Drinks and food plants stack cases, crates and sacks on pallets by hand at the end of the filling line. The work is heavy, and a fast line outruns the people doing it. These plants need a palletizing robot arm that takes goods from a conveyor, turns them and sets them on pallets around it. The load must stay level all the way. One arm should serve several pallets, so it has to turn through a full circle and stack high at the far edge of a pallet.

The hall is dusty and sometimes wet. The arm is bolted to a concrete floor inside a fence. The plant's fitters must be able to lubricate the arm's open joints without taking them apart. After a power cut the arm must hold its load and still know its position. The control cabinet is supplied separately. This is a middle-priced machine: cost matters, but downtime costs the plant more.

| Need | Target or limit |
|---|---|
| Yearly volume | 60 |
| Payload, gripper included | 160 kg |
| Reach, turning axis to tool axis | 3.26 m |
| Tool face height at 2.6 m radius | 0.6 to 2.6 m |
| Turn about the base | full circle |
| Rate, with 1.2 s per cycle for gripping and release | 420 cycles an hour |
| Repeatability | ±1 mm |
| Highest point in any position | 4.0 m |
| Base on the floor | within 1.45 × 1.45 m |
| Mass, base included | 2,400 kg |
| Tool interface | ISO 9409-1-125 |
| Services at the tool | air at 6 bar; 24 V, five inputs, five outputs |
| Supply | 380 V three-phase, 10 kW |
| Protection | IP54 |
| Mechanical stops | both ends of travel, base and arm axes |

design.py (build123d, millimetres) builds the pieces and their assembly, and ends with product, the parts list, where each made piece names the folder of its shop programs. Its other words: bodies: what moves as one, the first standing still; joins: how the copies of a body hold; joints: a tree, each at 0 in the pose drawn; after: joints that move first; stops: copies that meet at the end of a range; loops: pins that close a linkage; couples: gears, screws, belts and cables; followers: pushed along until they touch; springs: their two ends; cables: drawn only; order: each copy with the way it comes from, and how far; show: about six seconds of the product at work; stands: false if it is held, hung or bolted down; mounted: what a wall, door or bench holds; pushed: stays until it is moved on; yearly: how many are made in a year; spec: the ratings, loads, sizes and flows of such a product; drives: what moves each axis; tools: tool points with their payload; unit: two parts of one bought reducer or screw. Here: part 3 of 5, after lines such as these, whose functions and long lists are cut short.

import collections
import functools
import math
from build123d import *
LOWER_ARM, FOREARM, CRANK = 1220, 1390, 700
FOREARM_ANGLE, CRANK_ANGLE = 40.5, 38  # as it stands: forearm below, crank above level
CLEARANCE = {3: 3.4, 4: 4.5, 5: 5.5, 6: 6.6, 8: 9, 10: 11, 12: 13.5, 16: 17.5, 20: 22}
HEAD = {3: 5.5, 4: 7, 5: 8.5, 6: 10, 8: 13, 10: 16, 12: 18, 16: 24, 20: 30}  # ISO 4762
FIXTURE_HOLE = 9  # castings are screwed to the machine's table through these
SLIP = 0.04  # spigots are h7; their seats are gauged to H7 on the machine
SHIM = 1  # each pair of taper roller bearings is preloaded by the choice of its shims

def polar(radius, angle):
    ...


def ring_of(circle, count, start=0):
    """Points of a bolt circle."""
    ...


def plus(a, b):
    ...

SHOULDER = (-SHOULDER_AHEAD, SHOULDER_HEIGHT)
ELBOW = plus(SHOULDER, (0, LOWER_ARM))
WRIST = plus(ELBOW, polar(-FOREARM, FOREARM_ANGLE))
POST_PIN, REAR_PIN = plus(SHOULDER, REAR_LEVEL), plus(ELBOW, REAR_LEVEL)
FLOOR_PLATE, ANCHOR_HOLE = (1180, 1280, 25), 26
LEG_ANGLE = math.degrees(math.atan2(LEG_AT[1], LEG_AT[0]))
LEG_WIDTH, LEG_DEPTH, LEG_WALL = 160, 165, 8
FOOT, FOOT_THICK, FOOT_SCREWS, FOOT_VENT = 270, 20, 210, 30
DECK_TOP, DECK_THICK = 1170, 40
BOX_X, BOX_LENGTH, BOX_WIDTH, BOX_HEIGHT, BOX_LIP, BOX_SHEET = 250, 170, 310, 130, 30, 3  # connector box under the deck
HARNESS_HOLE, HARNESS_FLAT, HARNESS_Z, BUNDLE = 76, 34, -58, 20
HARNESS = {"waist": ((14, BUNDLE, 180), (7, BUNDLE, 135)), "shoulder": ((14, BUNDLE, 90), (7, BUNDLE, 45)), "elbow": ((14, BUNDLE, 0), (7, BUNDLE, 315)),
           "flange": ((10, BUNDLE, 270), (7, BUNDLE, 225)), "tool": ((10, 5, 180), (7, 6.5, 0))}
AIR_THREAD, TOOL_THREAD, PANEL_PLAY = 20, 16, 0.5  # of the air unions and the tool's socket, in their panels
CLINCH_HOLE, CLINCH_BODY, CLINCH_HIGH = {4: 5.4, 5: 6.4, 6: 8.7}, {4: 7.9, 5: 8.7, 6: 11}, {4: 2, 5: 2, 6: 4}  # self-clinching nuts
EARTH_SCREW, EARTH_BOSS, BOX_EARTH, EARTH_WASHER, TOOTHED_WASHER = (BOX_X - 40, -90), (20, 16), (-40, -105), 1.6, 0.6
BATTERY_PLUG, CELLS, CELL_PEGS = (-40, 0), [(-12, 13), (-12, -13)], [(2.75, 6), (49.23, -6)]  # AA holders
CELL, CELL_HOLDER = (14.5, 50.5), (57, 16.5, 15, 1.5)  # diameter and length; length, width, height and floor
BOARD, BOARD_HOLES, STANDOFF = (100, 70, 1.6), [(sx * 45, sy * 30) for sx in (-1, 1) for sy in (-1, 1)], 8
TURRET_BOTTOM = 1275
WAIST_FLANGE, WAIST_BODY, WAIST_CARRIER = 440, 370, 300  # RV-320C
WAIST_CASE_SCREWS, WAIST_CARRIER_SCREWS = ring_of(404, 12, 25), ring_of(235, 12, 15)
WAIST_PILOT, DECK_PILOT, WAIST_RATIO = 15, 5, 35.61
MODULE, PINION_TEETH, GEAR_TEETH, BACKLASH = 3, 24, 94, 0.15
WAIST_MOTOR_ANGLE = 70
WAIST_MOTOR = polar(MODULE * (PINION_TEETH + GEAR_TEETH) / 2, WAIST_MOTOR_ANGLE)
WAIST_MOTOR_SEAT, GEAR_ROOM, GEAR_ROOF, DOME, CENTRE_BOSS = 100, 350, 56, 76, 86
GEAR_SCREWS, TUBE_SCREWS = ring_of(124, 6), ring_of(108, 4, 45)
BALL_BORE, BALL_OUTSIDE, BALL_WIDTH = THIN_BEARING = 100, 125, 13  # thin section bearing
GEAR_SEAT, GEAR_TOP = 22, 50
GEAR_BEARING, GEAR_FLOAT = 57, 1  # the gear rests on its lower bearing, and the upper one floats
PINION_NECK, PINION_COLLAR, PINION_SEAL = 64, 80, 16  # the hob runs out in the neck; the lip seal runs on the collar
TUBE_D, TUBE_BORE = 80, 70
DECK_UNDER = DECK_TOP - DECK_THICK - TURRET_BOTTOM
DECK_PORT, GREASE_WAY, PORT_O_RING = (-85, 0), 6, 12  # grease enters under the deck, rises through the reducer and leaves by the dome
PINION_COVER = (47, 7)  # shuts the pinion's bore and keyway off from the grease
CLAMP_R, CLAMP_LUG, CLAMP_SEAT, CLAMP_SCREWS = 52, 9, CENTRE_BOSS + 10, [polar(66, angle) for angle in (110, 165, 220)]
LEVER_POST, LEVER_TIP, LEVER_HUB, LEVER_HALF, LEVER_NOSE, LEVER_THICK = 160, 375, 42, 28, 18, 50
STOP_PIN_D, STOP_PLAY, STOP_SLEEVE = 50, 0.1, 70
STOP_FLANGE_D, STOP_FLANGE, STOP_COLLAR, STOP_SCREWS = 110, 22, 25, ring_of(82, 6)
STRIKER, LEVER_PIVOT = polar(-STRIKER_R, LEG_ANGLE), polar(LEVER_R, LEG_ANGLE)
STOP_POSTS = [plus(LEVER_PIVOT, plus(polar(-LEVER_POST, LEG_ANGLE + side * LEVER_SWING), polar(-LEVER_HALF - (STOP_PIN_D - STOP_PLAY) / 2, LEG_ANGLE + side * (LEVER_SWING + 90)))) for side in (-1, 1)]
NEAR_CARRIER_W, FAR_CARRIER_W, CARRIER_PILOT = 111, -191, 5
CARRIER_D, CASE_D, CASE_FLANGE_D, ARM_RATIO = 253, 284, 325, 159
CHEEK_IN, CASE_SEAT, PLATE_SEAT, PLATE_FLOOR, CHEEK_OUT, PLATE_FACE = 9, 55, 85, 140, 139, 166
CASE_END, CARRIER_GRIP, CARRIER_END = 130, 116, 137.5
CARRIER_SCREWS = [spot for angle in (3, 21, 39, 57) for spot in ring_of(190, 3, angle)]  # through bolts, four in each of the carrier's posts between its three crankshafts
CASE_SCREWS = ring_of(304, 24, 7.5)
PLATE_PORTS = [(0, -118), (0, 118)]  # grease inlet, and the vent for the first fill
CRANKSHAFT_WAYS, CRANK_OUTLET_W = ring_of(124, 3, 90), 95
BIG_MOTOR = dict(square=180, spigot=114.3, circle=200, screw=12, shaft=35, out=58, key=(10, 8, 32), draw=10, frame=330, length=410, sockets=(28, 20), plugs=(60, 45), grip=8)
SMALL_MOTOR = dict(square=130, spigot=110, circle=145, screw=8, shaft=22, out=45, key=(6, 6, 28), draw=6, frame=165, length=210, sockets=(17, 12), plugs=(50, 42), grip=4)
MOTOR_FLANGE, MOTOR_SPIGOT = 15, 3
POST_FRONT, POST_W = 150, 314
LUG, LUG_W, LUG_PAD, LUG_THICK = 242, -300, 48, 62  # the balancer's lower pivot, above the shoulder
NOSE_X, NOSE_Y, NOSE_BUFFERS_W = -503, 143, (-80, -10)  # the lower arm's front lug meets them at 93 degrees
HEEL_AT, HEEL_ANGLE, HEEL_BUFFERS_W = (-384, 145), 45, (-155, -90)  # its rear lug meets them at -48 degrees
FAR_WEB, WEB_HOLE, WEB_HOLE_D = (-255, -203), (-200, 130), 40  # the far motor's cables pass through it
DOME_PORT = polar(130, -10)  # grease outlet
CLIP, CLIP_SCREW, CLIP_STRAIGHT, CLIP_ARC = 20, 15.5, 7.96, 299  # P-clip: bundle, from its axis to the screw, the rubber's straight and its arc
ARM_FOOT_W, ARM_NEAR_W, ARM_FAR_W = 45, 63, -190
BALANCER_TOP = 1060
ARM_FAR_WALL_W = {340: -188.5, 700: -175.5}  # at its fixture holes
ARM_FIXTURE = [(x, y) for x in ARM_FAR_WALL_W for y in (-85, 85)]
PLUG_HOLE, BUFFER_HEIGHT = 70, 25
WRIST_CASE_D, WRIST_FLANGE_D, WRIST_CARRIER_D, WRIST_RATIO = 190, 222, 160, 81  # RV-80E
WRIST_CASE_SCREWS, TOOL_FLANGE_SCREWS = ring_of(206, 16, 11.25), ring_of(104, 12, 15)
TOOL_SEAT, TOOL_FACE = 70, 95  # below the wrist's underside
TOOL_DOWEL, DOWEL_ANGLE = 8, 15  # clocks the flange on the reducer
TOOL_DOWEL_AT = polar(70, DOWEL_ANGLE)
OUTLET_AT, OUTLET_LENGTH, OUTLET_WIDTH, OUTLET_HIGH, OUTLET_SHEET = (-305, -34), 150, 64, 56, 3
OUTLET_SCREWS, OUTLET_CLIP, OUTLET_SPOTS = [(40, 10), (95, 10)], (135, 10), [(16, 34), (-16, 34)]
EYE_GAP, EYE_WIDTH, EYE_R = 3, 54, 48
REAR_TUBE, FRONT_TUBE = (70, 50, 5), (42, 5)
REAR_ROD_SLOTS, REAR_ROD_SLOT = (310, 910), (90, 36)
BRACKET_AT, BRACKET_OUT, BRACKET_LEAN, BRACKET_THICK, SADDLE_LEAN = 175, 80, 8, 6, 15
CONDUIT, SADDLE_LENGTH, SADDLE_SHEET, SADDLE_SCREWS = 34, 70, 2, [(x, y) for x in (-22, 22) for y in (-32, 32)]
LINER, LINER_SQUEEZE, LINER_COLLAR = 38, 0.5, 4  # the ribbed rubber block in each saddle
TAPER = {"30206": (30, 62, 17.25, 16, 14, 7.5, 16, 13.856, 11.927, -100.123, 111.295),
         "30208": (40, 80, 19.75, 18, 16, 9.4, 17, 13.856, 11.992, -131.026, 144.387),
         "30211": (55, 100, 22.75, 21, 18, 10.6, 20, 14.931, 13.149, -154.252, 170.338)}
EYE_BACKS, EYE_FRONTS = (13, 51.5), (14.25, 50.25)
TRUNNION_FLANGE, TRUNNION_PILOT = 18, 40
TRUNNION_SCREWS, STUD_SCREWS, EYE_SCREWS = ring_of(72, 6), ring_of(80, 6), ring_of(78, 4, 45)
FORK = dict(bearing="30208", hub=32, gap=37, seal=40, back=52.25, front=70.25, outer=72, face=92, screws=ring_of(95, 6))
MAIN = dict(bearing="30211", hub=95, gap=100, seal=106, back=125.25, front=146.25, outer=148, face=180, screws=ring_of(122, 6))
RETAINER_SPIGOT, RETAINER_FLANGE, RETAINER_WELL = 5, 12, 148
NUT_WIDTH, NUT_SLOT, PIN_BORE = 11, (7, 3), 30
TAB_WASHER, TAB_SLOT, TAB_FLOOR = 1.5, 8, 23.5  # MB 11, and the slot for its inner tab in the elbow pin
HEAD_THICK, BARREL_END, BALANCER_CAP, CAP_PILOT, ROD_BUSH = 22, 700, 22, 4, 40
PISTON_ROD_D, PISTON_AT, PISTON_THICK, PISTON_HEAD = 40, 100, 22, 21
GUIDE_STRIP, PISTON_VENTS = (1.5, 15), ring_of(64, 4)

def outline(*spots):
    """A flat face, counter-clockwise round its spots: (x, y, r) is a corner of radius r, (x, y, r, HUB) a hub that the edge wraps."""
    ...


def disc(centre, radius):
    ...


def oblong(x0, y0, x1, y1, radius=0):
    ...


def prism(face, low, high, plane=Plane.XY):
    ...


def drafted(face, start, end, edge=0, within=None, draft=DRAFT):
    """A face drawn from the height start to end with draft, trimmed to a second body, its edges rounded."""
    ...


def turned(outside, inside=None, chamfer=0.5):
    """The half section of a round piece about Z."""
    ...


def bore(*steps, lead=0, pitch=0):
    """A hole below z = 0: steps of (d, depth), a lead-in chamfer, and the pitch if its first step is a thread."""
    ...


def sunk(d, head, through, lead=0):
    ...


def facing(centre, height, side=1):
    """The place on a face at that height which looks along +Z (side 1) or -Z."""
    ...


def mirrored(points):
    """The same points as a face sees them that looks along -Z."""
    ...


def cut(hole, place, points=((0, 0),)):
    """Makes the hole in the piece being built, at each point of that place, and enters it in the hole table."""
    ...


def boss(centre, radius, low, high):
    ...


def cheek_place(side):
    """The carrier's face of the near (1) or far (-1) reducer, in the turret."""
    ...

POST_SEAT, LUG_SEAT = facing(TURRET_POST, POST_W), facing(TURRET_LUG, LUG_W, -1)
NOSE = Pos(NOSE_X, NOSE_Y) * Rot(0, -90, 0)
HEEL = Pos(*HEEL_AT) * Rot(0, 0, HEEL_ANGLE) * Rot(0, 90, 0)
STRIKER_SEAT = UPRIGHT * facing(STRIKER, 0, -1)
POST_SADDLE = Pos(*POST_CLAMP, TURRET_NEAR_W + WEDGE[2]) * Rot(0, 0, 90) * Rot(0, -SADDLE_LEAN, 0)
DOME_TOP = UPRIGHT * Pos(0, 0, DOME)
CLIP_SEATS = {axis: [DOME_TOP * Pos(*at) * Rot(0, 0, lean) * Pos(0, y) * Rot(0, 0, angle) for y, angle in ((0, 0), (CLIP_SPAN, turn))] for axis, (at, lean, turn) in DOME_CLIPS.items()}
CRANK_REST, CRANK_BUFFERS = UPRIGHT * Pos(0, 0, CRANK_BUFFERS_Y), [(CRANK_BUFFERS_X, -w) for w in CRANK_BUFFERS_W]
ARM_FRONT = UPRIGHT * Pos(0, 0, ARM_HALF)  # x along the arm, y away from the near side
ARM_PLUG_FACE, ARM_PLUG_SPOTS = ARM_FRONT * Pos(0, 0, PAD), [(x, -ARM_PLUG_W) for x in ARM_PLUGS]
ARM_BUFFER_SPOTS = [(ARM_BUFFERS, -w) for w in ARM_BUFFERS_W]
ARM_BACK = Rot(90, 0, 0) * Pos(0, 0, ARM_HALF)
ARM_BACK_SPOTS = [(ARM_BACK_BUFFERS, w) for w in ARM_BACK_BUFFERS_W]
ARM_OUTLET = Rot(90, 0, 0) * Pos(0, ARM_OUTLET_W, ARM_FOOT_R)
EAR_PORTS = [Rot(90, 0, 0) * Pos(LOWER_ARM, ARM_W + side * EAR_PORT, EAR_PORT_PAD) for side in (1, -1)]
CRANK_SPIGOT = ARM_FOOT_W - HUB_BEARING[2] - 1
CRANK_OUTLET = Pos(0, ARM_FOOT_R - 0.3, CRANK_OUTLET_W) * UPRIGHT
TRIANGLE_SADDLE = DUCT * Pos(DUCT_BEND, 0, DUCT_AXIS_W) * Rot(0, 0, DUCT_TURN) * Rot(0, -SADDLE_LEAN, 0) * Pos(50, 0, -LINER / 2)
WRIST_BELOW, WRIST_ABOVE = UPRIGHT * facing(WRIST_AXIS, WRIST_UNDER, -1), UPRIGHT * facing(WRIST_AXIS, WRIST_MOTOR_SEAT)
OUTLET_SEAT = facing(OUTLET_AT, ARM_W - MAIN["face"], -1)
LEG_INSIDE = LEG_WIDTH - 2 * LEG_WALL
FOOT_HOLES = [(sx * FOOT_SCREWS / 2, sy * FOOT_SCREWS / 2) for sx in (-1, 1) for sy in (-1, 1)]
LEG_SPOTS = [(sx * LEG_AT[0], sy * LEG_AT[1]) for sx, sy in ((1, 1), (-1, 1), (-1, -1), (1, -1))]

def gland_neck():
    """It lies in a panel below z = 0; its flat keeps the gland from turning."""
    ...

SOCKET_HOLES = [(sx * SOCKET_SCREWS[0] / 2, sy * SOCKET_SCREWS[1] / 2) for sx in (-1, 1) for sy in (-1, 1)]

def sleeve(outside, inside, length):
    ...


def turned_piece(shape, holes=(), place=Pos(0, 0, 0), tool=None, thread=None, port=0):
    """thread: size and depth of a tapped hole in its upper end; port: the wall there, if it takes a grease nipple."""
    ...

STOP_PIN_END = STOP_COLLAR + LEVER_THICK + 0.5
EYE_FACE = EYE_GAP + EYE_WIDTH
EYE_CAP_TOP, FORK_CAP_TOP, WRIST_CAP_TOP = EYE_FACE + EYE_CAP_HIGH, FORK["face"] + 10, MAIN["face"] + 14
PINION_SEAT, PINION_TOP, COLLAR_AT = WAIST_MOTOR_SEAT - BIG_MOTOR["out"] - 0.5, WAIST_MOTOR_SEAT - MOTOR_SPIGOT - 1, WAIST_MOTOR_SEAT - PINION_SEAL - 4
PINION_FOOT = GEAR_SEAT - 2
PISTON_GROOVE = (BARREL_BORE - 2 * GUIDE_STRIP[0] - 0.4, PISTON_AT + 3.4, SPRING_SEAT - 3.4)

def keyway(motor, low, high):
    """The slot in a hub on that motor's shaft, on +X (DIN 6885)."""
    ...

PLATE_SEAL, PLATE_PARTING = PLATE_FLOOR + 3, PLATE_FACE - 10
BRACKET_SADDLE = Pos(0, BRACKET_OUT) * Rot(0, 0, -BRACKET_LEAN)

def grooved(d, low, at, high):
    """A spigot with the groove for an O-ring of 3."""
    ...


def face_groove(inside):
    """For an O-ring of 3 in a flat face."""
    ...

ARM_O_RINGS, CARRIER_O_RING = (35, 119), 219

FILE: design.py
def make_arm_reducer_case():
    outside = [*grooved(CASE_D, 12, ARM_O_RINGS[0], CASE_SEAT), (CASE_FLANGE_D, CASE_SEAT, PLATE_SEAT), *grooved(CASE_D, PLATE_SEAT, ARM_O_RINGS[1], CASE_END)]
    return turned_piece((outside, [(CARRIER_D + 0.1, 12, 28), (266.1, 28, 114), (CARRIER_D + 0.1, 114, CASE_END)]), CASE_SCREWS, Pos(0, 0, PLATE_SEAT), bore((13, PLATE_SEAT - CASE_SEAT)))


def make_arm_reducer_carrier():
    with BuildPart() as carrier:
        revolve(turned([(CARRIER_D - SLIP, 0, 28.05), (266, 28.05, 113.95), (CARRIER_D, 113.95, CARRIER_END)], [(62, 0, 70), (38, 70, 95), (64, 95, CARRIER_END)]), Axis.Z)
        add(face_groove(CARRIER_O_RING), mode=Mode.SUBTRACT)
        cut(bore((12, CARRIER_END)), Pos(0, 0, CARRIER_END), CRANKSHAFT_WAYS)
        cut(sunk(16, CARRIER_END - CARRIER_GRIP, CARRIER_END), Pos(0, 0, CARRIER_END), CARRIER_SCREWS)
    return carrier.part


def input_gear(motor, hub, stem, stem_end):
    """A reducer's input gear as it sits on the motor's shaft, from the motor's face; its teeth aren't drawn."""
    floor = motor["out"] + 0.5
    with BuildPart() as gear:
        revolve(turned([(hub, MOTOR_SPIGOT + 1, floor + 8), (stem, floor + 8, stem_end)], [(motor["shaft"], MOTOR_SPIGOT + 1, floor), (CLEARANCE[motor["draw"]], floor, stem_end)]), Axis.Z)
        add(keyway(motor, 0, floor), mode=Mode.SUBTRACT)
    return gear.part


ARM_GEAR_END, WRIST_GEAR_END = 90, 75


def make_arm_input_gear():
    return input_gear(BIG_MOTOR, 60, 36, ARM_GEAR_END)


def make_wrist_input_gear():
    return input_gear(SMALL_MOTOR, 40, 24, WRIST_GEAR_END)


WRIST_CASE_FLANGE = 45


def make_wrist_reducer_case():
    outside = [*grooved(WRIST_CASE_D, -8, -4, 0), (WRIST_FLANGE_D, 0, WRIST_CASE_FLANGE), (WRIST_CASE_D, WRIST_CASE_FLANGE, 62)]
    return turned_piece((outside, [(WRIST_CARRIER_D + 0.1, -8, 4), (172.1, 4, 50), (WRIST_CARRIER_D + 0.1, 50, 62)]), WRIST_CASE_SCREWS, Pos(0, 0, WRIST_CASE_FLANGE), bore((9, WRIST_CASE_FLANGE)))


def make_wrist_reducer_carrier():
    with BuildPart() as carrier:
        revolve(turned([(WRIST_CARRIER_D, -6, 4.05), (172, 4.05, 49.95), (WRIST_CARRIER_D - SLIP, 49.95, TOOL_SEAT)], [(44, -6, 12), (26, 12, 45), (GREASE_WAY, 45, TOOL_SEAT)]), Axis.Z)
        add(facing((0, 0), TOOL_SEAT, -1) * face_groove(PORT_O_RING), mode=Mode.SUBTRACT)
        cut(bore((10, 22)), Pos(0, 0, TOOL_SEAT), TOOL_FLANGE_SCREWS)
        cut(bore((TOOL_DOWEL, 10)), Pos(0, 0, TOOL_SEAT), [TOOL_DOWEL_AT])
    return carrier.part


WAIST_FOOT = DECK_TOP - DECK_PILOT - TURRET_BOTTOM
WAIST_CASE_FLANGE, LOWER_BEARING, TUBE_O_RING = 42, -30, -95


def make_waist_reducer_case():
    outside = [(WAIST_BODY, -97, -WAIST_CASE_FLANGE), (WAIST_FLANGE, -WAIST_CASE_FLANGE, 0), *grooved(WAIST_BODY, 0, 6, 11)]
    return turned_piece((outside, [(WAIST_CARRIER + 0.1, -97, -80), (330.1, -80, -5), (WAIST_CARRIER + 0.1, -5, 11)]), WAIST_CASE_SCREWS, tool=bore((17.5, WAIST_CASE_FLANGE)))


def make_waist_reducer_carrier():
    inside = [(TUBE_D + 0.2, WAIST_FOOT, TUBE_O_RING - 2), (TUBE_D + 4.8, TUBE_O_RING - 2, TUBE_O_RING + 2), (TUBE_D + 0.2, TUBE_O_RING + 2, -85), (117, -85, LOWER_BEARING), (BALL_OUTSIDE, LOWER_BEARING, -14), (142, -14, 10)]
    foot, gearing = facing((0, 0), WAIST_FOOT, -1), -72
    with BuildPart() as carrier:
        revolve(turned([(WAIST_CARRIER - SLIP, WAIST_FOOT, -79.95), (330, -79.95, -5.05), (WAIST_CARRIER, -5.05, 10)], inside), Axis.Z)
        cut(bore((16, 32)), foot, mirrored(WAIST_CARRIER_SCREWS))
        # the grease way opens under the cycloid discs
        add(Pos(*DECK_PORT, WAIST_FOOT) * face_groove(PORT_O_RING), mode=Mode.SUBTRACT)
        cut(bore((GREASE_WAY, gearing - WAIST_FOOT + GREASE_WAY)), foot, mirrored([DECK_PORT]))
        cut(bore((GREASE_WAY, 82)), Pos(*DECK_PORT, gearing) * Rot(0, -90, 0) * Pos(0, 0, 82))
    return carrier.part


def make_waist_reducer_input():
    outside = [(BALL_BORE, LOWER_BEARING, LOWER_BEARING + BALL_WIDTH), (106, LOWER_BEARING + BALL_WIDTH, -10), (140, -10, GEAR_SEAT), (96 - SLIP, GEAR_SEAT, GEAR_SEAT + 5)]
    return turned_piece((outside, [(86, LOWER_BEARING, GEAR_SEAT + 5)]), GEAR_SCREWS, Pos(0, 0, GEAR_SEAT), bore((8, 20)))


# Servo motors: the flange's face lies on z = 0, the shaft points to -Z, the sockets to -Y.
def motor_rooms(motor):
    """Heights of the winding and the brake, and the frame's bore."""
    frame = motor["frame"]
    return (28, 0.65 * frame), (0.65 * frame + 14, frame - 8), motor["square"] - 32


def sockets(motor):
    """Where the power and the encoder plug seat."""
    return [Pos(0, -reach, z) * Rot(90, 0, 0) for reach, z in ((motor["square"] / 2 + 6, motor["frame"] - 35), (0.36 * motor["square"] + 8, (motor["frame"] + motor["length"]) / 2))]

def make_motor_frame(motor):
    half, frame, length = motor["square"] / 2, motor["frame"], motor["length"]
    winding, brake, room = motor_rooms(motor)
    corner = motor["circle"] / 2 - HEAD[motor["screw"]] / 2 - 3
    with BuildPart() as case:
        extrude(oblong(-half, -half, half, half, 12), MOTOR_FLANGE)
        with BuildSketch():  # the corners are relieved for the screws
            Rectangle(2 * half - 4, 2 * half - 4)
            Rectangle(2 * corner, 2 * corner, rotation=45, mode=Mode.INTERSECT)
            fillet(vertices(), 8)
        extrude(amount=frame)
        chamfer(case.faces().sort_by(Axis.Z)[-1].edges(), 3)
        add(drafted(disc((0, 0), 0.36 * motor["square"]), frame, length, 14))
        add(boss((0, 0), (motor["spigot"] - SLIP) / 2, -MOTOR_SPIGOT, 0))
        for place, d in zip(sockets(motor), motor["sockets"]):
            add([place * prism(oblong(-d / 2 - 5, -d / 2 - 3, d / 2 + 5, d / 2 + 3, 3), -14, 0), place * boss((0, 0), d / 2, 0, 14)])
        journal = motor["shaft"] + 5.05
        inside = [(journal, -MOTOR_SPIGOT, winding[0] - 6), (room, winding[0] - 6, winding[1] + 4), (journal, winding[1] + 4, brake[0]), (room, *brake), (journal, brake[1], frame), (0.72 * motor["square"] - 16, frame, length - 8)]
        revolve(turned(inside, chamfer=0), Axis.Z, mode=Mode.SUBTRACT)
        cut(bore((CLEARANCE[motor["screw"]], MOTOR_FLANGE)), Pos(0, 0, MOTOR_FLANGE), ring_of(motor["circle"], 4, 45))
    return case.part


def make_motor_stator(motor):
    (low, high), _, room = motor_rooms(motor)
    return turned_piece(([(room - 10, low, low + 16), (room, low + 16, high - 16), (room - 10, high - 16, high)], [(0.6 * room + 1.5, low, high)]))


def make_motor_rotor(motor):
    (low, high), _, room = motor_rooms(motor)
    journal, (wide, deep, long) = motor["shaft"] + 5, motor["key"]
    outside = [(motor["shaft"], -motor["out"], -MOTOR_SPIGOT - 1), (journal, -MOTOR_SPIGOT - 1, low - 5.95), (journal + 12, low - 5.95, low + 16), (0.6 * room, low + 16, high - 16),
               (journal + 12, high - 16, high + 3.95), (journal, high + 3.95, motor["frame"] - 2), (10, motor["frame"] - 2, motor["frame"] + 20)]
    with BuildPart() as rotor:
        revolve(turned(outside), Axis.Z)
        cut(bore((motor["draw"], 26)), facing((0, 0), -motor["out"], -1))
        add(key_place(motor) * prism(oblong(-long / 2, -wide / 2, long / 2, wide / 2, wide / 2 - 0.01), 0, deep), mode=Mode.SUBTRACT)
    return rotor.part


def key_place(motor):
    return Plane(origin=(motor["shaft"] / 2 - 0.6 * motor["key"][1], 0, 5 + motor["key"][2] / 2 - motor["out"]), x_dir=(0, 0, 1), z_dir=(1, 0, 0)).location


def make_key(motor):
    wide, deep, long = motor["key"]
    with BuildPart() as key:
        extrude(oblong(-long / 2, -wide / 2, long / 2, wide / 2, wide / 2 - 0.01), deep)
    return key.part


def make_motor_brake(motor):
    _, (low, high), room = motor_rooms(motor)
    return turned_piece(([(room - 12, low, high - 12), (room - 40, high - 12, high - 8), (room - 12, high - 8, high - 2)], [(motor["shaft"] + 5.2, low, high - 2)]))


def make_encoder():
    return turned_piece(([(58, 0, 30)], [(10.1, 0, 22), (0, 22, 30)]))


def make_plug(motor, encoder, cable):
    thread, length, grip = motor["sockets"][encoder], motor["plugs"][encoder], motor["grip"]
    return turned_piece(([(thread + grip, 0, 18), (thread + 2, 18, length - 14), (cable + grip, length - 14, length)], [(thread, 0, 14), (0, 14, length)], grip / 8))


UNION_ENDS, TOOL_SOCKET_ENDS, PANEL_NUTS = (-27, 18), (-32, 10), {AIR_THREAD: (24, 5, 1), TOOL_THREAD: (19, 3, 1.5)}  # nuts: across flats, height, pitch


def make_air_union():
    """Push-in at both ends; its hexagon lies on the panel's front, z = 0."""
    back, front = UNION_ENDS
    with BuildPart() as union:
        with BuildSketch():
            RegularPolygon(PANEL_NUTS[AIR_THREAD][0] / 2, 6, major_radius=False)
            Circle(8, mode=Mode.SUBTRACT)
        extrude(amount=5)
        revolve(turned([(14, back, back + 3), (AIR_THREAD, back + 3, 0), (18, 0, front - 3), (14, front - 3, front)], [(10.2, back, back + 21), (7.5, back + 21, front - 21), (10.2, front - 21, front)]), Axis.Z)
    return union.part


def make_tool_socket():
    """M12, moulded on its cable; its shoulder lies on the panel's back."""
    back, front = TOOL_SOCKET_ENDS
    return turned_piece(([(11, back, back + 12), (15, back + 12, -OUTLET_SHEET - 4), (20, -OUTLET_SHEET - 4, -OUTLET_SHEET), (TOOL_THREAD, -OUTLET_SHEET, front)], [(0, back, front - 9), (12, front - 9, front)]))


def make_panel_nut(d):
    flats, high, _ = PANEL_NUTS[d]
    with BuildPart() as nut:
        with BuildSketch():
            RegularPolygon(flats / 2, 6, major_radius=False)
            Circle(d / 2, mode=Mode.SUBTRACT)
        extrude(amount=high)
    return nut.part


def make_panel_socket():
    """Size 24B rectangular connector, with its locking levers."""
    with BuildPart() as socket:
        extrude(oblong(-22, -70, 22, 70, 4), 4)
        extrude(oblong(-21, -59, 21, 59, 5), 28)
        extrude(oblong(-17, -55, 17, 55, 2), -16)
        add([prism(oblong(-27, y - 7, 27, y + 7, 3), 12, 24) for y in (-40, 40)])
        add(prism(oblong(-17, -54, 17, 54, 3), 16, 28), mode=Mode.SUBTRACT)
        cut(bore((CLEARANCE[4], 4)), Pos(0, 0, 4), SOCKET_HOLES)
    return socket.part


def make_harness_gland():
    """It grips each cable in a hole of its own."""
    with BuildPart() as gland:
        add(gland_neck())
        for low in (-BOX_SHEET - 3, 0):
            revolve(turned([(HARNESS_HOLE + 8, low, low + 3)]), Axis.Z)
        for d, distance, angle in [lead for pair in HARNESS.values() for lead in pair]:
            cut(bore((d, BOX_SHEET + 6)), Pos(0, 0, 3), [polar(distance, 180 - angle)])
    return gland.part


def make_cable_bush(hole, inside):
    """It is drawn as its hole squeezes it."""
    return turned_piece(([(hole, -20, 0), (hole + 10, 0, 3)], [(inside, -20, 3)]))


def make_rod_grommet():
    """Its two lips hold the wall of the rear rod between them."""
    (long, wide), wall = REAR_ROD_SLOT, REAR_TUBE[2]
    with BuildPart() as grommet:
        for grow, low, high in ((6, -wall - 2, -wall), (0, -wall, 0), (8, 0, 2.5)):
            with BuildSketch(Plane.XY.offset(low)):
                SlotOverall(long + grow, wide + grow)
                SlotOverall(long - 5, wide - 5, mode=Mode.SUBTRACT)
            extrude(amount=high - low)
    return grommet.part


def make_saddle_liner():
    """The saddle squeezes its ribs into the conduit's corrugations; its collars keep it in the saddle."""
    half, end = LINER / 2, SADDLE_LENGTH / 2 + LINER_COLLAR
    with BuildPart() as liner:
        add(prism(oblong(-half, 0, half, LINER + LINER_SQUEEZE, SADDLE_SHEET), -end, end, Plane.YZ))
        add([prism(oblong(-half - 2, 0, half + 2, LINER + 2, SADDLE_SHEET), x, x + LINER_COLLAR, Plane.YZ) for x in (-end, end - LINER_COLLAR)])
        add(prism(disc((0, half), CONDUIT / 2), -end, end, Plane.YZ), mode=Mode.SUBTRACT)
        add([prism(disc((0, half), CONDUIT / 2 + 1), x - 3, x + 3, Plane.YZ) for x in range(-30, 31, 10)], mode=Mode.SUBTRACT)
    return liner.part


def make_p_clip_band():
    screw, band, bend = CLIP_SCREW, 0.8, 1.9
    loop, upper = CLIP / 2 + 1.9, 1.4
    fall = math.asin((loop + band / 2 - upper - bend) / (loop + bend))
    knee = (loop + bend) * math.cos(fall)
    with BuildPart() as clip:
        with BuildLine(Plane.XZ) as path:
            Line((screw + 6, band / 2), (0, band / 2))
            CenterArc((0, loop + band / 2), loop, -90, -270 - math.degrees(fall))
            CenterArc((knee, upper + bend), bend, 180 - math.degrees(fall), 90 + math.degrees(fall))
            Line((knee, upper), (screw + 6, upper))
        with BuildSketch(Plane(origin=(screw + 6, 0, band / 2), x_dir=(0, 1, 0), z_dir=(-1, 0, 0))):
            Rectangle(12, band)
        sweep(path=path.line)
        with Locations((screw, 0)):
            Cylinder(2.65, 10, mode=Mode.SUBTRACT)
        fillet(clip.edges().filter_by(Axis.Z).group_by(Axis.X)[-1], 4.8)
    return clip.part


def make_p_clip_liner():
    with BuildPart() as liner:
        with BuildSketch(Plane.YZ) as channel:  # it grips the band's edges
            with Locations((0, 0.75)):
                Rectangle(14.4, 3.1)
            with Locations((0, 0.4)):
                Rectangle(12.1, 0.9, mode=Mode.SUBTRACT)
            with Locations((0, -0.5)):
                Rectangle(8, 1.2, mode=Mode.SUBTRACT)
        extrude(amount=CLIP_STRAIGHT)
        revolve(channel.sketch, axis=Axis((0, 0, CLIP / 2 + 2.3), (0, 1, 0)), revolution_arc=CLIP_ARC)
        split(bisect_by=Plane.XY)
    return liner.part


def make_earth_terminal():
    with BuildPart() as terminal:
        with BuildSketch():
            Circle(6)
            with Locations((6.4, 0)):
                Rectangle(12.8, 4.76)
            Circle(3.2, mode=Mode.SUBTRACT)
        extrude(amount=1)
        with BuildSketch(Plane.YZ.offset(12.2)):
            with Locations((0, 2.8)):
                Circle(2.8)
                Circle(1.8, mode=Mode.SUBTRACT)
        extrude(amount=6.2)
    return terminal.part


def make_earth_sleeve():
    with BuildPart() as insulation:
        with BuildSketch(Plane.YZ.offset(13)):
            with Locations((0, 2.8)):
                Circle(3.35)
                Circle(2.83, mode=Mode.SUBTRACT)
        extrude(amount=13.5)
    return insulation.part


def make_earth_washer():
    """DIN 127 B M6, pressed flat."""
    with BuildPart() as washer:
        revolve(turned(*sleeve(11.8, 6.8, EARTH_WASHER), 0), Axis.Z)
        with Locations(Location((5.9, 0, EARTH_WASHER / 2), (30, 0, 0))):
            Box(5.9, 0.4, 4 * EARTH_WASHER, mode=Mode.SUBTRACT)
    return washer.part


def make_earth_boss():
    return turned_piece(sleeve(EARTH_BOSS[0], 6, EARTH_BOSS[1]))


def make_toothed_washer():
    """DIN 6798 A M5, pressed flat."""
    with BuildPart() as washer:
        with BuildSketch():
            Circle(5)
            Circle(2.65, mode=Mode.SUBTRACT)
            with PolarLocations(5, 11):
                Rectangle(2.4, 0.5, mode=Mode.SUBTRACT)
        extrude(amount=TOOTHED_WASHER)
    return washer.part


def make_clinch_nut(d):
    return turned_piece(([(CLINCH_HOLE[d], -0.9, 0), (CLINCH_BODY[d], 0, CLINCH_HIGH[d])], [(d, -0.9, CLINCH_HIGH[d])], 0))


def make_dowel():
    """ISO 2338."""
    return turned_piece(([(TOOL_DOWEL, 0, 20)], None, 0.8))


def make_stop_sleeve():
    """As supplied, 4 % under its pin."""
    return turned_piece(sleeve(STOP_SLEEVE, 48, LEVER_THICK))


def make_end_cover():
    """A steel cup in rubber; its closed side lies on z = 0."""
    d, high = PINION_COVER
    return turned_piece(([(d, 0, high)], [(0, 0, 1.5), (d - 4, 1.5, high)]))


def make_shim(inside, outside):
    return turned_piece((*sleeve(outside, inside, SHIM), 0))


def make_guide_strip():
    return turned_piece((*sleeve(PISTON_GROOVE[0] + 2 * GUIDE_STRIP[0], PISTON_GROOVE[0], GUIDE_STRIP[1]), 0))


def make_core_plug():
    """Its three ribs are drawn as the hole bends them."""
    ribs = [step for z in (-14, -10, -6) for step in ((PLUG_HOLE + 0.1, z, z + 1), (PLUG_HOLE - 5, z + 1, z + 4 if z < -6 else 0))]
    return turned_piece(([*ribs, (86, 0, 4)], [(60, -14, 0), (0, 0, 4)], 0.3))


def make_blanking_plug():
    return turned_piece(([(FIXTURE_HOLE + 0.6, -10, 0)], None))


def make_standoff():
    with BuildPart() as standoff:
        with BuildSketch():
            RegularPolygon(2.75, 6, major_radius=False)
        extrude(amount=STANDOFF)
        add(boss((0, 0), 1.5, -BOX_SHEET, 0))
        cut(bore((3, 6)), Pos(0, 0, STANDOFF))
    return standoff.part


CELL_MIDDLE = sum(x for x, _ in CELL_PEGS) / 2
CELL_AT = Pos(CELL_MIDDLE - CELL[1] / 2, 0, CELL_HOLDER[3] + CELL[0] / 2) * Rot(0, 90, 0)  # in its holder


def make_cell_holder():
    """Its spring contacts are drawn pressed, in one with its ends."""
    (d, long), (whole, wide, high, floor) = CELL, CELL_HOLDER
    start, end, wall = CELL_MIDDLE - whole / 2, CELL_MIDDLE + whole / 2, (whole - long) / 2
    with BuildPart() as holder:
        add(prism(oblong(start, -wide / 2, end, wide / 2), 0, floor + d / 2))
        add([prism(oblong(x, -wide / 2, x + wall, wide / 2), 0, high) for x in (start, end - wall)])
        add(CELL_AT * boss((0, 0), d / 2, 0, long), mode=Mode.SUBTRACT)
        add([boss(peg, 1.32, -BOARD[2], 1) for peg in CELL_PEGS])
    return holder.part


def make_backup_cell():
    d, long = CELL
    return turned_piece(([(d, 0, long - 1.5), (5.5, long - 1.5, long)], None))


def make_lock_nut():
    """KM 11."""
    with BuildPart() as nut:
        revolve(turned(*sleeve(75, 55, NUT_WIDTH), 1), Axis.Z)
        with PolarLocations(75 / 2, 4):
            Box(2 * NUT_SLOT[1], NUT_SLOT[0], 3 * NUT_WIDTH, mode=Mode.SUBTRACT)
    return nut.part


def make_tab_washer():
    """MB 11. Its inner tab lies on +X, and the outer tab there is bent into a slot of the nut; the others are drawn flat"""
    wide, floor = NUT_SLOT[0] - 0.4, 75 / 2 - NUT_SLOT[1] + 0.1
    with BuildPart() as washer:
        with BuildSketch():
            Circle(67 / 2)
            with Locations(*[Rot(0, 0, 360 * k / 17) * Pos(35.5, 0) for k in range(1, 17)]):
                Rectangle(10, wide)
            Circle(55.2 / 2, mode=Mode.SUBTRACT)
            add(oblong(25, 0.1 - TAB_SLOT / 2, 30, TAB_SLOT / 2 - 0.1))
        extrude(amount=TAB_WASHER)
        add(prism(outline((31, 0, 0), (floor + TAB_WASHER, 0, TAB_WASHER), (floor + TAB_WASHER, 7, 0), (floor, 7, 0), (floor, TAB_WASHER, 0), (31, TAB_WASHER, 0)), -wide / 2, wide / 2, Plane.XZ))
    return washer.part


def make_buffer():
    with BuildPart() as buffer:
        add([drafted(disc((0, 0), 25), 0, BUFFER_HEIGHT, 6, draft=6), boss((0, 0), 5, -25, 0)])
        cut(bore((16, 6)), Pos(0, 0, BUFFER_HEIGHT))
    return buffer.part


GREASE_NIPPLE_D = 10  # thread, major diameter
GREASE_NIPPLE_DEEP = 5.5  # length of the thread
GREASE_NIPPLE_AF = 11  # hexagon, across flats
GREASE_NIPPLE_BODY = 3  # height of the hexagon
GREASE_NIPPLE_ANGLE = 0  # the head's lean from the thread's axis
GREASE_NIPPLE_Z = 3  # height at which the head's axis leaves the thread's
GREASE_NIPPLE_OUT = 0  # along the head's axis to its foot
GREASE_NIPPLE_HEAD = 6.5  # diameter of the head's bead, which the coupler grips


def make_grease_nipple():
    lean = math.radians(GREASE_NIPPLE_ANGLE)
    along = (math.sin(lean), 0, math.cos(lean))
    with BuildPart() as nipple:
        Cylinder(GREASE_NIPPLE_D / 2, GREASE_NIPPLE_DEEP, align=(Align.CENTER, Align.CENTER, Align.MAX))
        chamfer(nipple.edges().group_by(Axis.Z)[0], 0.6)
        with BuildSketch():
            RegularPolygon(GREASE_NIPPLE_AF / 2, 6, major_radius=False, rotation=30)  # a flat faces +x
        extrude(amount=GREASE_NIPPLE_BODY)
        with BuildSketch(Plane(origin=(0, 0, GREASE_NIPPLE_Z), x_dir=(along[2], 0, -along[0]), z_dir=(0, -1, 0))):  # half the head
            f = GREASE_NIPPLE_OUT
            Polygon((0, 0), (3, 0), (3, f), (2.45, f + 1.4), (2.45, f + 2.8), (GREASE_NIPPLE_HEAD / 2, f + 3.8), (GREASE_NIPPLE_HEAD / 2, f + 4.9), (1.6, f + 7.5), (0, f + 7.5), align=None)
        revolve(axis=Axis((0, 0, GREASE_NIPPLE_Z), along))
        with Locations(Plane(origin=(0, 0, GREASE_NIPPLE_Z), x_dir=(along[2], 0, -along[0]), z_dir=along).offset(GREASE_NIPPLE_OUT + 7.5)):
            Cylinder(1, 1, mode=Mode.SUBTRACT)
            with Locations((0, 0, -0.9)):
                Sphere(0.9)  # the ball that closes it
        with Locations((0, 0, -GREASE_NIPPLE_DEEP)):
            Cylinder(1.25, GREASE_NIPPLE_DEEP + GREASE_NIPPLE_Z, align=(Align.CENTER, Align.CENTER, Align.MIN), mode=Mode.SUBTRACT)
    return nipple.part


def make_flush_nipple():
    """DIN 3405 A M10 x 1: a funnel in a low hexagon, shut by a ball."""
    with BuildPart() as nipple:
        revolve(turned([(GREASE_NIPPLE_D, -GREASE_NIPPLE_DEEP, 0)], [(2.5, -GREASE_NIPPLE_DEEP, -1), (0, -1, 0)]), Axis.Z)
        with BuildSketch():
            RegularPolygon(GREASE_NIPPLE_AF / 2, 6, major_radius=False)
        extrude(amount=GREASE_NIPPLE_BODY)
        with Locations((0, 0, GREASE_NIPPLE_BODY)):
            Cone(1, 4, 2, align=(Align.CENTER, Align.CENTER, Align.MAX), mode=Mode.SUBTRACT)
    return nipple.part


def make_grease_plug():
    """DIN 906 M10 x 1; its taper thread is drawn at the major diameter."""
    with BuildPart() as plug:
        with Locations((0, 0, -4)):
            Cylinder(5, 8)
        chamfer(plug.edges().group_by(Axis.Z)[0] + plug.edges().group_by(Axis.Z)[-1], 0.6)
        with BuildSketch():
            RegularPolygon(2.5, 6, major_radius=False)
        extrude(amount=-4, mode=Mode.SUBTRACT)
    return plug.part


def make_bush():
    """As supplied, a little over its H7 seat."""
    return turned_piece(sleeve(44.06, PISTON_ROD_D, ROD_BUSH))


# ================================================================ where each copy stands, on which body, and how it gets there
PLACES, BODIES, JOINS = {}, {"pedestal": []}, []
UP, DOWN, NEAR, FAR, REAR = (0, 0, 1), (0, 0, -1), (0, -1, 0), (0, 1, 0), (1, 0, 0)


def side_view(point, angle=0, w=0):
    """A link's frame: at that point of the side view, turned by the angle, w toward the near side."""
    x, z = polar(1, angle)
    return Plane(origin=(point[0], -w, point[1]), x_dir=(x, 0, z), z_dir=NEAR).location


def spot(place, x=0, y=0, z=0):
    return [round(v, 3) for v in (place * Pos(x, y, z)).position]


def along(place, x=0, y=0, z=1):
    return [round(v, 6) for v in (place * Pos(x, y, z)).position - place.position]


def copy(piece, body, place):
    PLACES.setdefault(piece, []).append(place)
    BODIES.setdefault(body, []).append(name := f"{piece}-{len(PLACES[piece])}")
    return name


def put(names, way, travel):
    return {"put": [names] if isinstance(names, str) else names, "from": list(way), "travel": travel}


def group(name, steps, way, travel):
    return [{"group": name, "steps": steps}, put("@" + name, way, travel)]


def fit(piece, body, place, travel, way=None):
    """A step that brings one new copy in along its own axis."""
    return put(copy(piece, body, place), way or along(place), travel)


def screws(size, body, place, points=((0, 0),)):
    """A step for a ring of screws whose heads bear on that place."""
    return put([copy("Screw " + size, body, place * Pos(*point)) for point in points], along(place), int(size.partition("x")[2]) + 10)


def joined(step, other, how):
    JOINS.extend([name, other, how] for name in step["put"])
    return step


def bearing(size, cup_body, cone_body, place, way, travel):
    """A taper roller bearing."""
    return put([copy(f"Bearing {size} cup", cup_body, place), copy(f"Bearing {size} cone", cone_body, place)], way, travel)


def ball_bearing(piece, outer_body, inner_body, place, way, travel):
    return put([copy(piece + " outer ring", outer_body, place), copy(piece + " inner ring", inner_body, place)], way, travel)


def seated(step, shaft):
    """That bearing's inner ring is pressed on an m6 seat."""
    JOINS.append([step["put"][1], shaft, "press"])
    return step


def servo(size, motor, body, rotor, place, turn=0):
    """Steps that lay out a motor with its key; and the names of its stator and rotor."""
    shaft = place * Rot(0, 0, turn)
    names = [copy(f"{size} motor stator", body, place), copy(f"{size} motor rotor", rotor, shaft), copy(f"{size} motor frame", body, place),
             copy(f"{size} motor brake", body, place), copy(f"{size} motor encoder", body, place * Pos(0, 0, motor["frame"]))]
    return [{"put": names}, fit(f"{size} motor key", rotor, shaft * key_place(motor), 20)], names[:2]


def plugs(motor, pieces, body, place):
    return [fit(piece, body, place * socket, 30) for piece, socket in zip(pieces, sockets(motor))]


def o_rings(size, body, *places):
    """They are stretched into their grooves, or laid in them; "opened" is the nearest word for it"""
    return {"put": [copy("O-ring " + size, body, place) for place in places], "in_place": "opened"}


def blanking_plugs(host, body, places):
    return joined(put([copy("Blanking plug", body, place) for place in places], along(places[0]), 20), host, "press")


def trunnion(body, seat, rod):
    """Steps that screw the trunnion for that rod to its seat."""
    TRUNNIONS[body, rod] = copy("Trunnion", body, seat * Pos(0, 0, TRUNNION_FLANGE))
    return [put(TRUNNIONS[body, rod], along(seat), 40), screws("M8x25", body, seat * Pos(0, 0, TRUNNION_FLANGE - 9), TRUNNION_SCREWS)]


def stop_pin(body, seat):
    """Steps that screw a pin of the waist's stop to its seat."""
    return [fit("Stop pin", body, seat, 40), screws("M12x30", body, seat * Pos(0, 0, STOP_FLANGE - 13), STOP_SCREWS)]


def nipple(body, place):
    return fit("Flush nipple", body, place, 15)


def eye_pivot(name, rod, host, place):
    """Steps that fill a rod's eye, and those that close it once it is on its trunnion."""
    out, pin = along(place), TRUNNIONS[host, rod]
    fill = [joined(fit("Seal 35x52x7", rod, place * facing((0, 0), EYE_GAP + 9, -1), 70, out), name, "press"),
            seated(bearing("30206", rod, host, place * Pos(0, 0, EYE_BACKS[0]), out, 70), pin),
            fit("Eye spacer", host, place * Pos(0, 0, EYE_BACKS[0] + TAPER["30206"][2]), 50),
            seated(bearing("30206", rod, host, place * facing((0, 0), EYE_BACKS[1], -1), out, 50), pin)]
    close = [fit("Eye end plate", host, place * Pos(0, 0, EYE_FRONTS[1]), 30), screws("M10x25", host, place * Pos(0, 0, EYE_FRONTS[1] + 6)),
             fit("Shim 50x62", rod, place * Pos(0, 0, EYE_BACKS[1]), 30), fit("Eye cap", rod, place, 30), screws("M6x20", rod, place * Pos(0, 0, EYE_FACE + 7), EYE_SCREWS),
             nipple(rod, place * Pos(0, 0, EYE_CAP_TOP))]
    return fill, close


def fork_pivot(pivot, spacer, seal, fork_name, fork, hub, middle, pin, travel, purging=True):
    """Steps that pin a hub in its fork. The far bearing is pressed on the pin at the bench, the pin slides in by hand, and the near bearing follows.

    The pin's screw or nut then clamps inner rings, spacers and hub. purging: the old grease leaves by the seals beside the hub."""
    halves, steps = (middle, middle * Rot(180, 0, 0)), []
    seat = facing((0, 0), pivot["seal"] + int(seal.rpartition("x")[2]), -1) if purging else Pos(0, 0, pivot["seal"])
    for half in halves:
        steps += [fit(spacer, hub, half, 150), joined(fit(seal, fork, half * seat, 150, along(half)), fork_name, "press")]
    near, far = (bearing(pivot["bearing"], fork, hub, half * facing((0, 0), pivot["outer"], -1), NEAR, way) for half, way in zip(halves, (160, travel)))
    return [*steps, *group(f"{pin} with its bearing", [{"put": [pin]}, seated(far, pin)], FAR, travel), near]


def drive_rod_pivot(fork_name, fork, middle):
    steps = fork_pivot(FORK, "Fork spacer", "Seal 60x80x8", fork_name, fork, "drive rod", middle, copy("Fork pin", "drive rod", middle), 190)
    steps += [fit("Fork end plate", "drive rod", middle * Pos(0, 0, FORK["front"]), 40), screws("M12x30", "drive rod", middle * Pos(0, 0, FORK["front"] + 8))]
    for half in (middle, middle * Rot(180, 0, 0)):
        steps += [fit("Shim 63x80", fork, half * Pos(0, 0, FORK["outer"]), 40), fit("Fork cap", fork, half, 40), screws("M6x25", fork, half * Pos(0, 0, FORK_CAP_TOP), FORK["screws"]),
                  nipple(fork, half * Pos(0, 0, FORK_CAP_TOP))]
    return steps


def retainer(body, place):
    name = copy("Retainer", body, place)
    seal = joined(fit("Seal 70x90x10", body, place * Pos(0, 0, 1), 30), name, "press")
    return [fit("Shim 80x100", body, place * Pos(0, 0, -RETAINER_SPIGOT), 90), put(name, along(place), 90), seal, screws("M8x20", body, place * Pos(0, 0, RETAINER_FLANGE - 7), MAIN["screws"])]


def saddle(body, place, *sizes):
    """sizes: the screws at its two ends."""
    pairs = [screws(size, body, place * Pos(0, 0, SADDLE_SHEET), pair) for size, pair in zip(sizes, (SADDLE_SCREWS[:2], SADDLE_SCREWS[2:]))]
    return [fit("Saddle liner", body, place, 50), fit("Conduit saddle", body, place, 50), *pairs]


def p_clip(body, place, screw):
    return [put([copy(f"P-clip {CLIP} {part}", body, place) for part in ("band", "liner")], along(place), 30), screws(screw, body, place * Pos(CLIP_SCREW, 0, 1.8))]


def air_union(body, place):
    return [fit("Air union", body, place, 40), fit("Air union nut", body, place * facing((0, 0), -OUTLET_SHEET, -1), 30)]


def earth_terminal(place, screw):
    """The terminal lies on bare metal, and the washer under the screw's head."""
    return [put([copy(piece, "pedestal", place) for piece in ("Earth terminal", "Earth sleeve")], along(place), 10), fit("Earth washer", "pedestal", place * Pos(0, 0, 1), 10),
            screws(screw, "pedestal", place * Pos(0, 0, 1 + EARTH_WASHER))]


TURRET_AT, WAIST_AT = side_view((0, TURRET_BOTTOM)), Pos(0, 0, TURRET_BOTTOM)
ARM_AT, CRANK_AT = side_view(SHOULDER, 90), side_view(SHOULDER, CRANK_ANGLE)
FOREARM_AT, TRIANGLE_AT, WRIST_AT = side_view(ELBOW, FOREARM_ANGLE), side_view(ELBOW), side_view(WRIST)
DECK_AT = Pos(0, 0, DECK_TOP - DECK_THICK)
BOX_AT = DECK_AT * Pos(BOX_X, 0, 0)
BOX_FLOOR_AT = BOX_AT * Pos(0, 0, BOX_SHEET - BOX_HEIGHT)
EARTH_AT, BOX_EARTH_AT = DECK_AT * facing(EARTH_SCREW, -EARTH_BOSS[1], -1), BOX_FLOOR_AT * Pos(*BOX_EARTH, CLINCH_HIGH[6])
BATTERY_AT = BOX_FLOOR_AT * Pos(0, 0, STANDOFF)
WAIST_MOTOR_AT = WAIST_AT * Pos(*WAIST_MOTOR, WAIST_MOTOR_SEAT) * Rot(0, 0, -90)
WRIST_MOTOR_AT, TOOL_AT = WRIST_AT * WRIST_ABOVE * Rot(0, 0, 180), WRIST_AT * WRIST_BELOW
ARM_MOTOR_AT = {side: TURRET_AT * cheek_place(side) * Pos(0, 0, PLATE_FACE) * Rot(0, 0, 0 if side > 0 else 180) for side in (1, -1)}
REAR_EYE_W = POST_W + TRUNNION_FLANGE
REAR_ROD_AT = side_view(POST_PIN, 90, REAR_EYE_W + EYE_GAP + EYE_WIDTH / 2)
BRACKETS_AT = [REAR_ROD_AT * Pos(BRACKET_AT, -REAR_TUBE[0] / 2) * Rot(90, 0, 0), REAR_ROD_AT * Pos(LOWER_ARM - BRACKET_AT, -REAR_TUBE[0] / 2 - BRACKET_THICK) * Rot(90, 180, 0)]
ROD_SADDLES_AT = [BRACKETS_AT[0] * BRACKET_SADDLE * Rot(180, 0, 0), BRACKETS_AT[1] * BRACKET_SADDLE * Pos(0, 0, BRACKET_THICK) * Rot(0, 0, 180)]
POST_SADDLE_AT, TRIANGLE_SADDLE_AT = TURRET_AT * POST_SADDLE, TRIANGLE_AT * TRIANGLE_SADDLE
OUTLETS_AT = WRIST_AT * OUTLET_SEAT
BALANCER_PINS = plus(SHOULDER, (0, BALANCER_TOP)), plus(SHOULDER, (0, LUG))
BALANCER_EYE_W = LUG_W - TRUNNION_FLANGE
BALANCER_AT = Plane(origin=(SHOULDER[0], EYE_GAP + EYE_WIDTH / 2 - BALANCER_EYE_W, BALANCER_PINS[0][1]), x_dir=(1, 0, 0), z_dir=DOWN).location
CLIPS_AT = {axis: TURRET_AT * near for axis, (near, _) in CLIP_SEATS.items()}
CLAMP_AT = WAIST_AT * Pos(0, 0, CLAMP_SEAT)
WRIST_CLIP_AT = OUTLETS_AT * Pos(*OUTLET_CLIP, OUTLET_SHEET) * Rot(0, 0, 90) * Pos(-CLIP_SCREW, 0)
MOTORS, TRUNNIONS = {}, {("triangle", "front rod"): "Front stud-1"}


def pedestal_steps():
    floor = {"put": [copy("Floor plate", "pedestal", Pos(0, 0, 0))]}
    deck = copy("Deck", "pedestal", DECK_AT)
    weldment = [{"put": [deck]}, joined(fit("Earth boss", "pedestal", DECK_AT * facing(EARTH_SCREW, 0, -1), 20), deck, "weld")]  # the boss is capped while the pedestal is painted
    for x, y in LEG_SPOTS:  # fillet welds all round
        leg = Pos(x, y, FLOOR_PLATE[2] + FOOT_THICK) * Rot(0, 0, math.degrees(math.atan2(y, x))) * Plane.XZ.location
        sides = [copy("Leg side", "pedestal", leg * Pos(0, 0, z)) for z in (-LEG_WIDTH / 2, LEG_INSIDE / 2)]
        faces = [copy(piece, "pedestal", leg * Pos(0, 0, -LEG_INSIDE / 2)) for piece in ("Leg front", "Leg back")]
        foot = copy("Foot", "pedestal", Pos(x, y, FLOOR_PLATE[2]))
        JOINS.extend([a, b, "weld"] for a in sides for b in (*faces, foot, deck))
        JOINS.extend([a, foot, "weld"] for a in faces)
        weldment += group(f"leg {foot[-1]}", [{"put": sides[:1]}, put(faces, along(leg), 30), put(sides[1], along(leg), 30), put(foot, DOWN, 30)], DOWN, 50)
    steps = [floor, *group("pedestal", weldment, UP, 50)]
    for x, y in FOOT_HOLES:
        names = screws("M20x40", "pedestal", Pos(x, y, FLOOR_PLATE[2] + FOOT_THICK), LEG_SPOTS)["put"]
        steps.append({"put": names, "path": [[0, 0, 50], [1.5 * x, 1.5 * y, 0]]})
    for point in (*STOP_POSTS, LEVER_PIVOT):
        steps += stop_pin("pedestal", Pos(*point, DECK_TOP))
    pivot = Pos(*LEVER_PIVOT, DECK_TOP)
    return steps + [fit("Stop lever", "stop lever", pivot * Pos(0, 0, STOP_COLLAR) * Rot(0, 0, LEG_ANGLE), 60), fit("Wrist end plate", "pedestal", pivot * Pos(0, 0, STOP_PIN_END), 20),
                    screws("M16x40", "pedestal", pivot * Pos(0, 0, STOP_PIN_END + 10))]

def turret_steps():
    turret = copy("Turret", "turret", TURRET_AT)
    under = WAIST_AT * Rot(180, 0, 0)
    reducer = [{"put": [copy("Waist reducer case", "turret", WAIST_AT), copy("Waist reducer carrier", "pedestal", WAIST_AT), copy("Waist reducer input", "centre gear", WAIST_AT)]},
               fit("Centre gear", "centre gear", WAIST_AT, 30), screws("M8x35", "centre gear", WAIST_AT * Pos(0, 0, GEAR_TOP - 9), GEAR_SCREWS),
               seated(ball_bearing("Ball bearing", "turret", "centre gear", WAIST_AT * Pos(0, 0, GEAR_BEARING), UP, 30), "Centre gear-1")]
    reducer[0]["put"] += [copy("Waist reducer bearing outer ring", "pedestal", WAIST_AT * Pos(0, 0, LOWER_BEARING)), copy("Waist reducer bearing inner ring", "centre gear", WAIST_AT * Pos(0, 0, LOWER_BEARING))]
    reducer += [o_rings("365x3", "turret", WAIST_AT * Pos(0, 0, 6)), o_rings("79x3", "pedestal", WAIST_AT * Pos(0, 0, TUBE_O_RING)),
                o_rings(f"{PORT_O_RING}x3", "pedestal", WAIST_AT * Pos(*DECK_PORT, WAIST_FOOT + 1.2))]
    steps = [{"put": [turret]}, *group("waist reducer", reducer, DOWN, 120), screws("M16x70", "turret", under * Pos(0, 0, WAIST_CASE_FLANGE), mirrored(WAIST_CASE_SCREWS))]
    striker = TURRET_AT * STRIKER_SEAT
    steps += [*stop_pin("turret", striker), joined(fit("Stop sleeve", "turret", striker * Pos(0, 0, STOP_COLLAR), 60), "Stop pin-4", "press")]
    steps = group("turret", steps, UP, 100)
    steps += [screws("M16x65", "pedestal", under * Pos(0, 0, -DECK_UNDER), WAIST_CARRIER_SCREWS), fit("Cable tube", "pedestal", WAIST_AT, 280, DOWN),
              screws("M6x20", "pedestal", under * Pos(0, 0, 10 - DECK_UNDER), TUBE_SCREWS),
              joined(fit("Seal 80x100x10", "turret", WAIST_AT * facing((0, 0), CENTRE_BOSS, -1), 40, UP), turret, "press"),
              joined(fit("Seal 80x100x10", "turret", WAIST_MOTOR_AT * facing((0, 0), 10 - PINION_SEAL, -1), 40, UP), turret, "press"),
              fit("Grease nipple", "pedestal", DECK_AT * facing(DECK_PORT, 0, -1), 20), fit("Grease plug", "turret", TURRET_AT * DOME_TOP * Pos(*DOME_PORT), 20)]
    # a gap of the pinion faces a tooth of the wheel
    wheel_turn = WAIST_MOTOR_ANGLE % (360 / GEAR_TEETH)
    pinion_turn = WAIST_MOTOR_ANGLE + 270 + wheel_turn * GEAR_TEETH / PINION_TEETH + 180 / PINION_TEETH
    motor, MOTORS["waist"] = servo("Main", BIG_MOTOR, "turret", "waist rotor", WAIST_MOTOR_AT, pinion_turn)
    shaft = WAIST_MOTOR_AT * Pos(0, 0, -WAIST_MOTOR_SEAT) * Rot(0, 0, pinion_turn)
    motor += [fit("Pinion", "waist rotor", shaft, 80, DOWN), fit("Eye end plate", "waist rotor", shaft * facing((0, 0), PINION_SEAT, -1), 30), screws("M10x25", "waist rotor", shaft * facing((0, 0), PINION_SEAT - 6, -1)),
              joined(fit("End cover", "waist rotor", shaft * Pos(0, 0, PINION_FOOT), 20, DOWN), "Pinion-1", "press")]
    steps += [*group("waist motor", motor, UP, 110), screws("M12x30", "turret", WAIST_MOTOR_AT * Pos(0, 0, MOTOR_FLANGE), ring_of(BIG_MOTOR["circle"], 4, 45))]
    steps += [put([copy("Buffer", "turret", TURRET_AT * NOSE * Pos(w, 0)) for w in NOSE_BUFFERS_W], (-1, 0, 0), 40),
              put([copy("Buffer", "turret", TURRET_AT * HEEL * Pos(-w, 0)) for w in HEEL_BUFFERS_W], along(TURRET_AT * HEEL), 40),
              put([copy("Buffer", "turret", TURRET_AT * CRANK_REST * Pos(*point)) for point in CRANK_BUFFERS], UP, 40),
              joined(fit("Web bush", "turret", TURRET_AT * facing(WEB_HOLE, FAR_WEB[0] + 1, -1), 30), turret, "press")]
    for seat in (*CLIP_SEATS["elbow"], *CLIP_SEATS["flange"]):
        steps += p_clip("turret", TURRET_AT * seat, "M5x10")
    steps += [fit("Harness clamp", "turret", CLAMP_AT, 20), screws("M5x12", "turret", CLAMP_AT * Pos(0, 0, BOX_SHEET), CLAMP_SCREWS)]
    return steps + trunnion("turret", TURRET_AT * POST_SEAT, "rear rod") + trunnion("turret", TURRET_AT * LUG_SEAT, "piston")


def shoulder_steps():
    """The hub bearing is pressed on the crank at the bench, by its inner ring; its outer ring then slides into the lower arm."""
    arm, crank = copy("Lower arm", "lower arm", ARM_AT), copy("Crank", "crank", CRANK_AT)
    hub = [{"put": [crank]}, seated(ball_bearing("Hub bearing", "lower arm", "crank", ARM_AT * Pos(0, 0, CRANK_SPIGOT), FAR, 40), crank)]
    links = [{"put": [arm]}, *group("crank with its bearing", hub, NEAR, 260),
             joined(put([copy("Core plug", "lower arm", ARM_AT * ARM_PLUG_FACE * Pos(*point)) for point in ARM_PLUG_SPOTS], (-1, 0, 0), 30), arm, "press"),
             put([copy("Buffer", "lower arm", ARM_AT * ARM_FRONT * Pos(*point)) for point in ARM_BUFFER_SPOTS], (-1, 0, 0), 40),
             put([copy("Buffer", "lower arm", ARM_AT * ARM_BACK * Pos(*point)) for point in ARM_BACK_SPOTS], REAR, 40),
             blanking_plugs(arm, "lower arm", [ARM_AT * facing(point, ARM_NEAR_W - 2) for point in ARM_FIXTURE]),
             blanking_plugs(arm, "lower arm", [ARM_AT * facing(point, ARM_FAR_WALL_W[point[0]], -1) for point in ARM_FIXTURE]),
             fit("Grease plug", "lower arm", ARM_AT * ARM_OUTLET, 20), fit("Grease plug", "crank", CRANK_AT * CRANK_OUTLET, 20), *[nipple("lower arm", ARM_AT * port) for port in EAR_PORTS],
             *trunnion("lower arm", ARM_AT * facing((BALANCER_TOP, 0), LUG_W, -1), "barrel")]
    steps = group("lower arm and crank", links, UP, 600)
    for side, axis, link, frame in ((-1, "shoulder", "lower arm", ARM_AT), (1, "elbow", "crank", CRANK_AT)):
        fixed, turning = TURRET_AT * cheek_place(side), frame * facing((0, 0), NEAR_CARRIER_W if side > 0 else FAR_CARRIER_W, side)
        out, rotor, motor_at = along(fixed), f"{axis} rotor", ARM_MOTOR_AT[side]
        reducer = [{"put": [copy("Arm reducer case", "turret", fixed), copy("Arm reducer carrier", link, turning)]}]
        reducer += [o_rings("279x3", "turret", *[fixed * Pos(0, 0, z) for z in ARM_O_RINGS]), o_rings(f"{CARRIER_O_RING}x3", link, turning * Pos(0, 0, 1.2))]
        steps += [*group(f"{axis} reducer", reducer, out, 180), screws("M16x150", link, turning * Pos(0, 0, CARRIER_GRIP), CARRIER_SCREWS)]
        plate = copy("Motor plate", "turret", fixed)
        steps += [put(plate, out, 90), screws("M12x120", "turret", fixed * Pos(0, 0, PLATE_FACE - 13), CASE_SCREWS),
                  joined(fit("Seal 60x80x8", "turret", fixed * facing((0, 0), PLATE_SEAL + 8, -1), 40, out), plate, "press"),
                  *[fit(piece, "turret", motor_at * Pos(*port), 20) for piece, port in zip(("Grease nipple", "Grease plug"), PLATE_PORTS)]]
        motor, MOTORS[axis] = servo("Main", BIG_MOTOR, "turret", rotor, motor_at)
        shaft = motor_at * Rot(180, 0, 0)
        motor += [fit("Arm reducer input gear", rotor, shaft, 80), screws("M10x50", rotor, shaft * Pos(0, 0, ARM_GEAR_END))]
        steps += [*group(f"{axis} motor", motor, out, 130), screws("M12x30", "turret", motor_at * Pos(0, 0, MOTOR_FLANGE), ring_of(BIG_MOTOR["circle"], 4, 45))]
    return steps
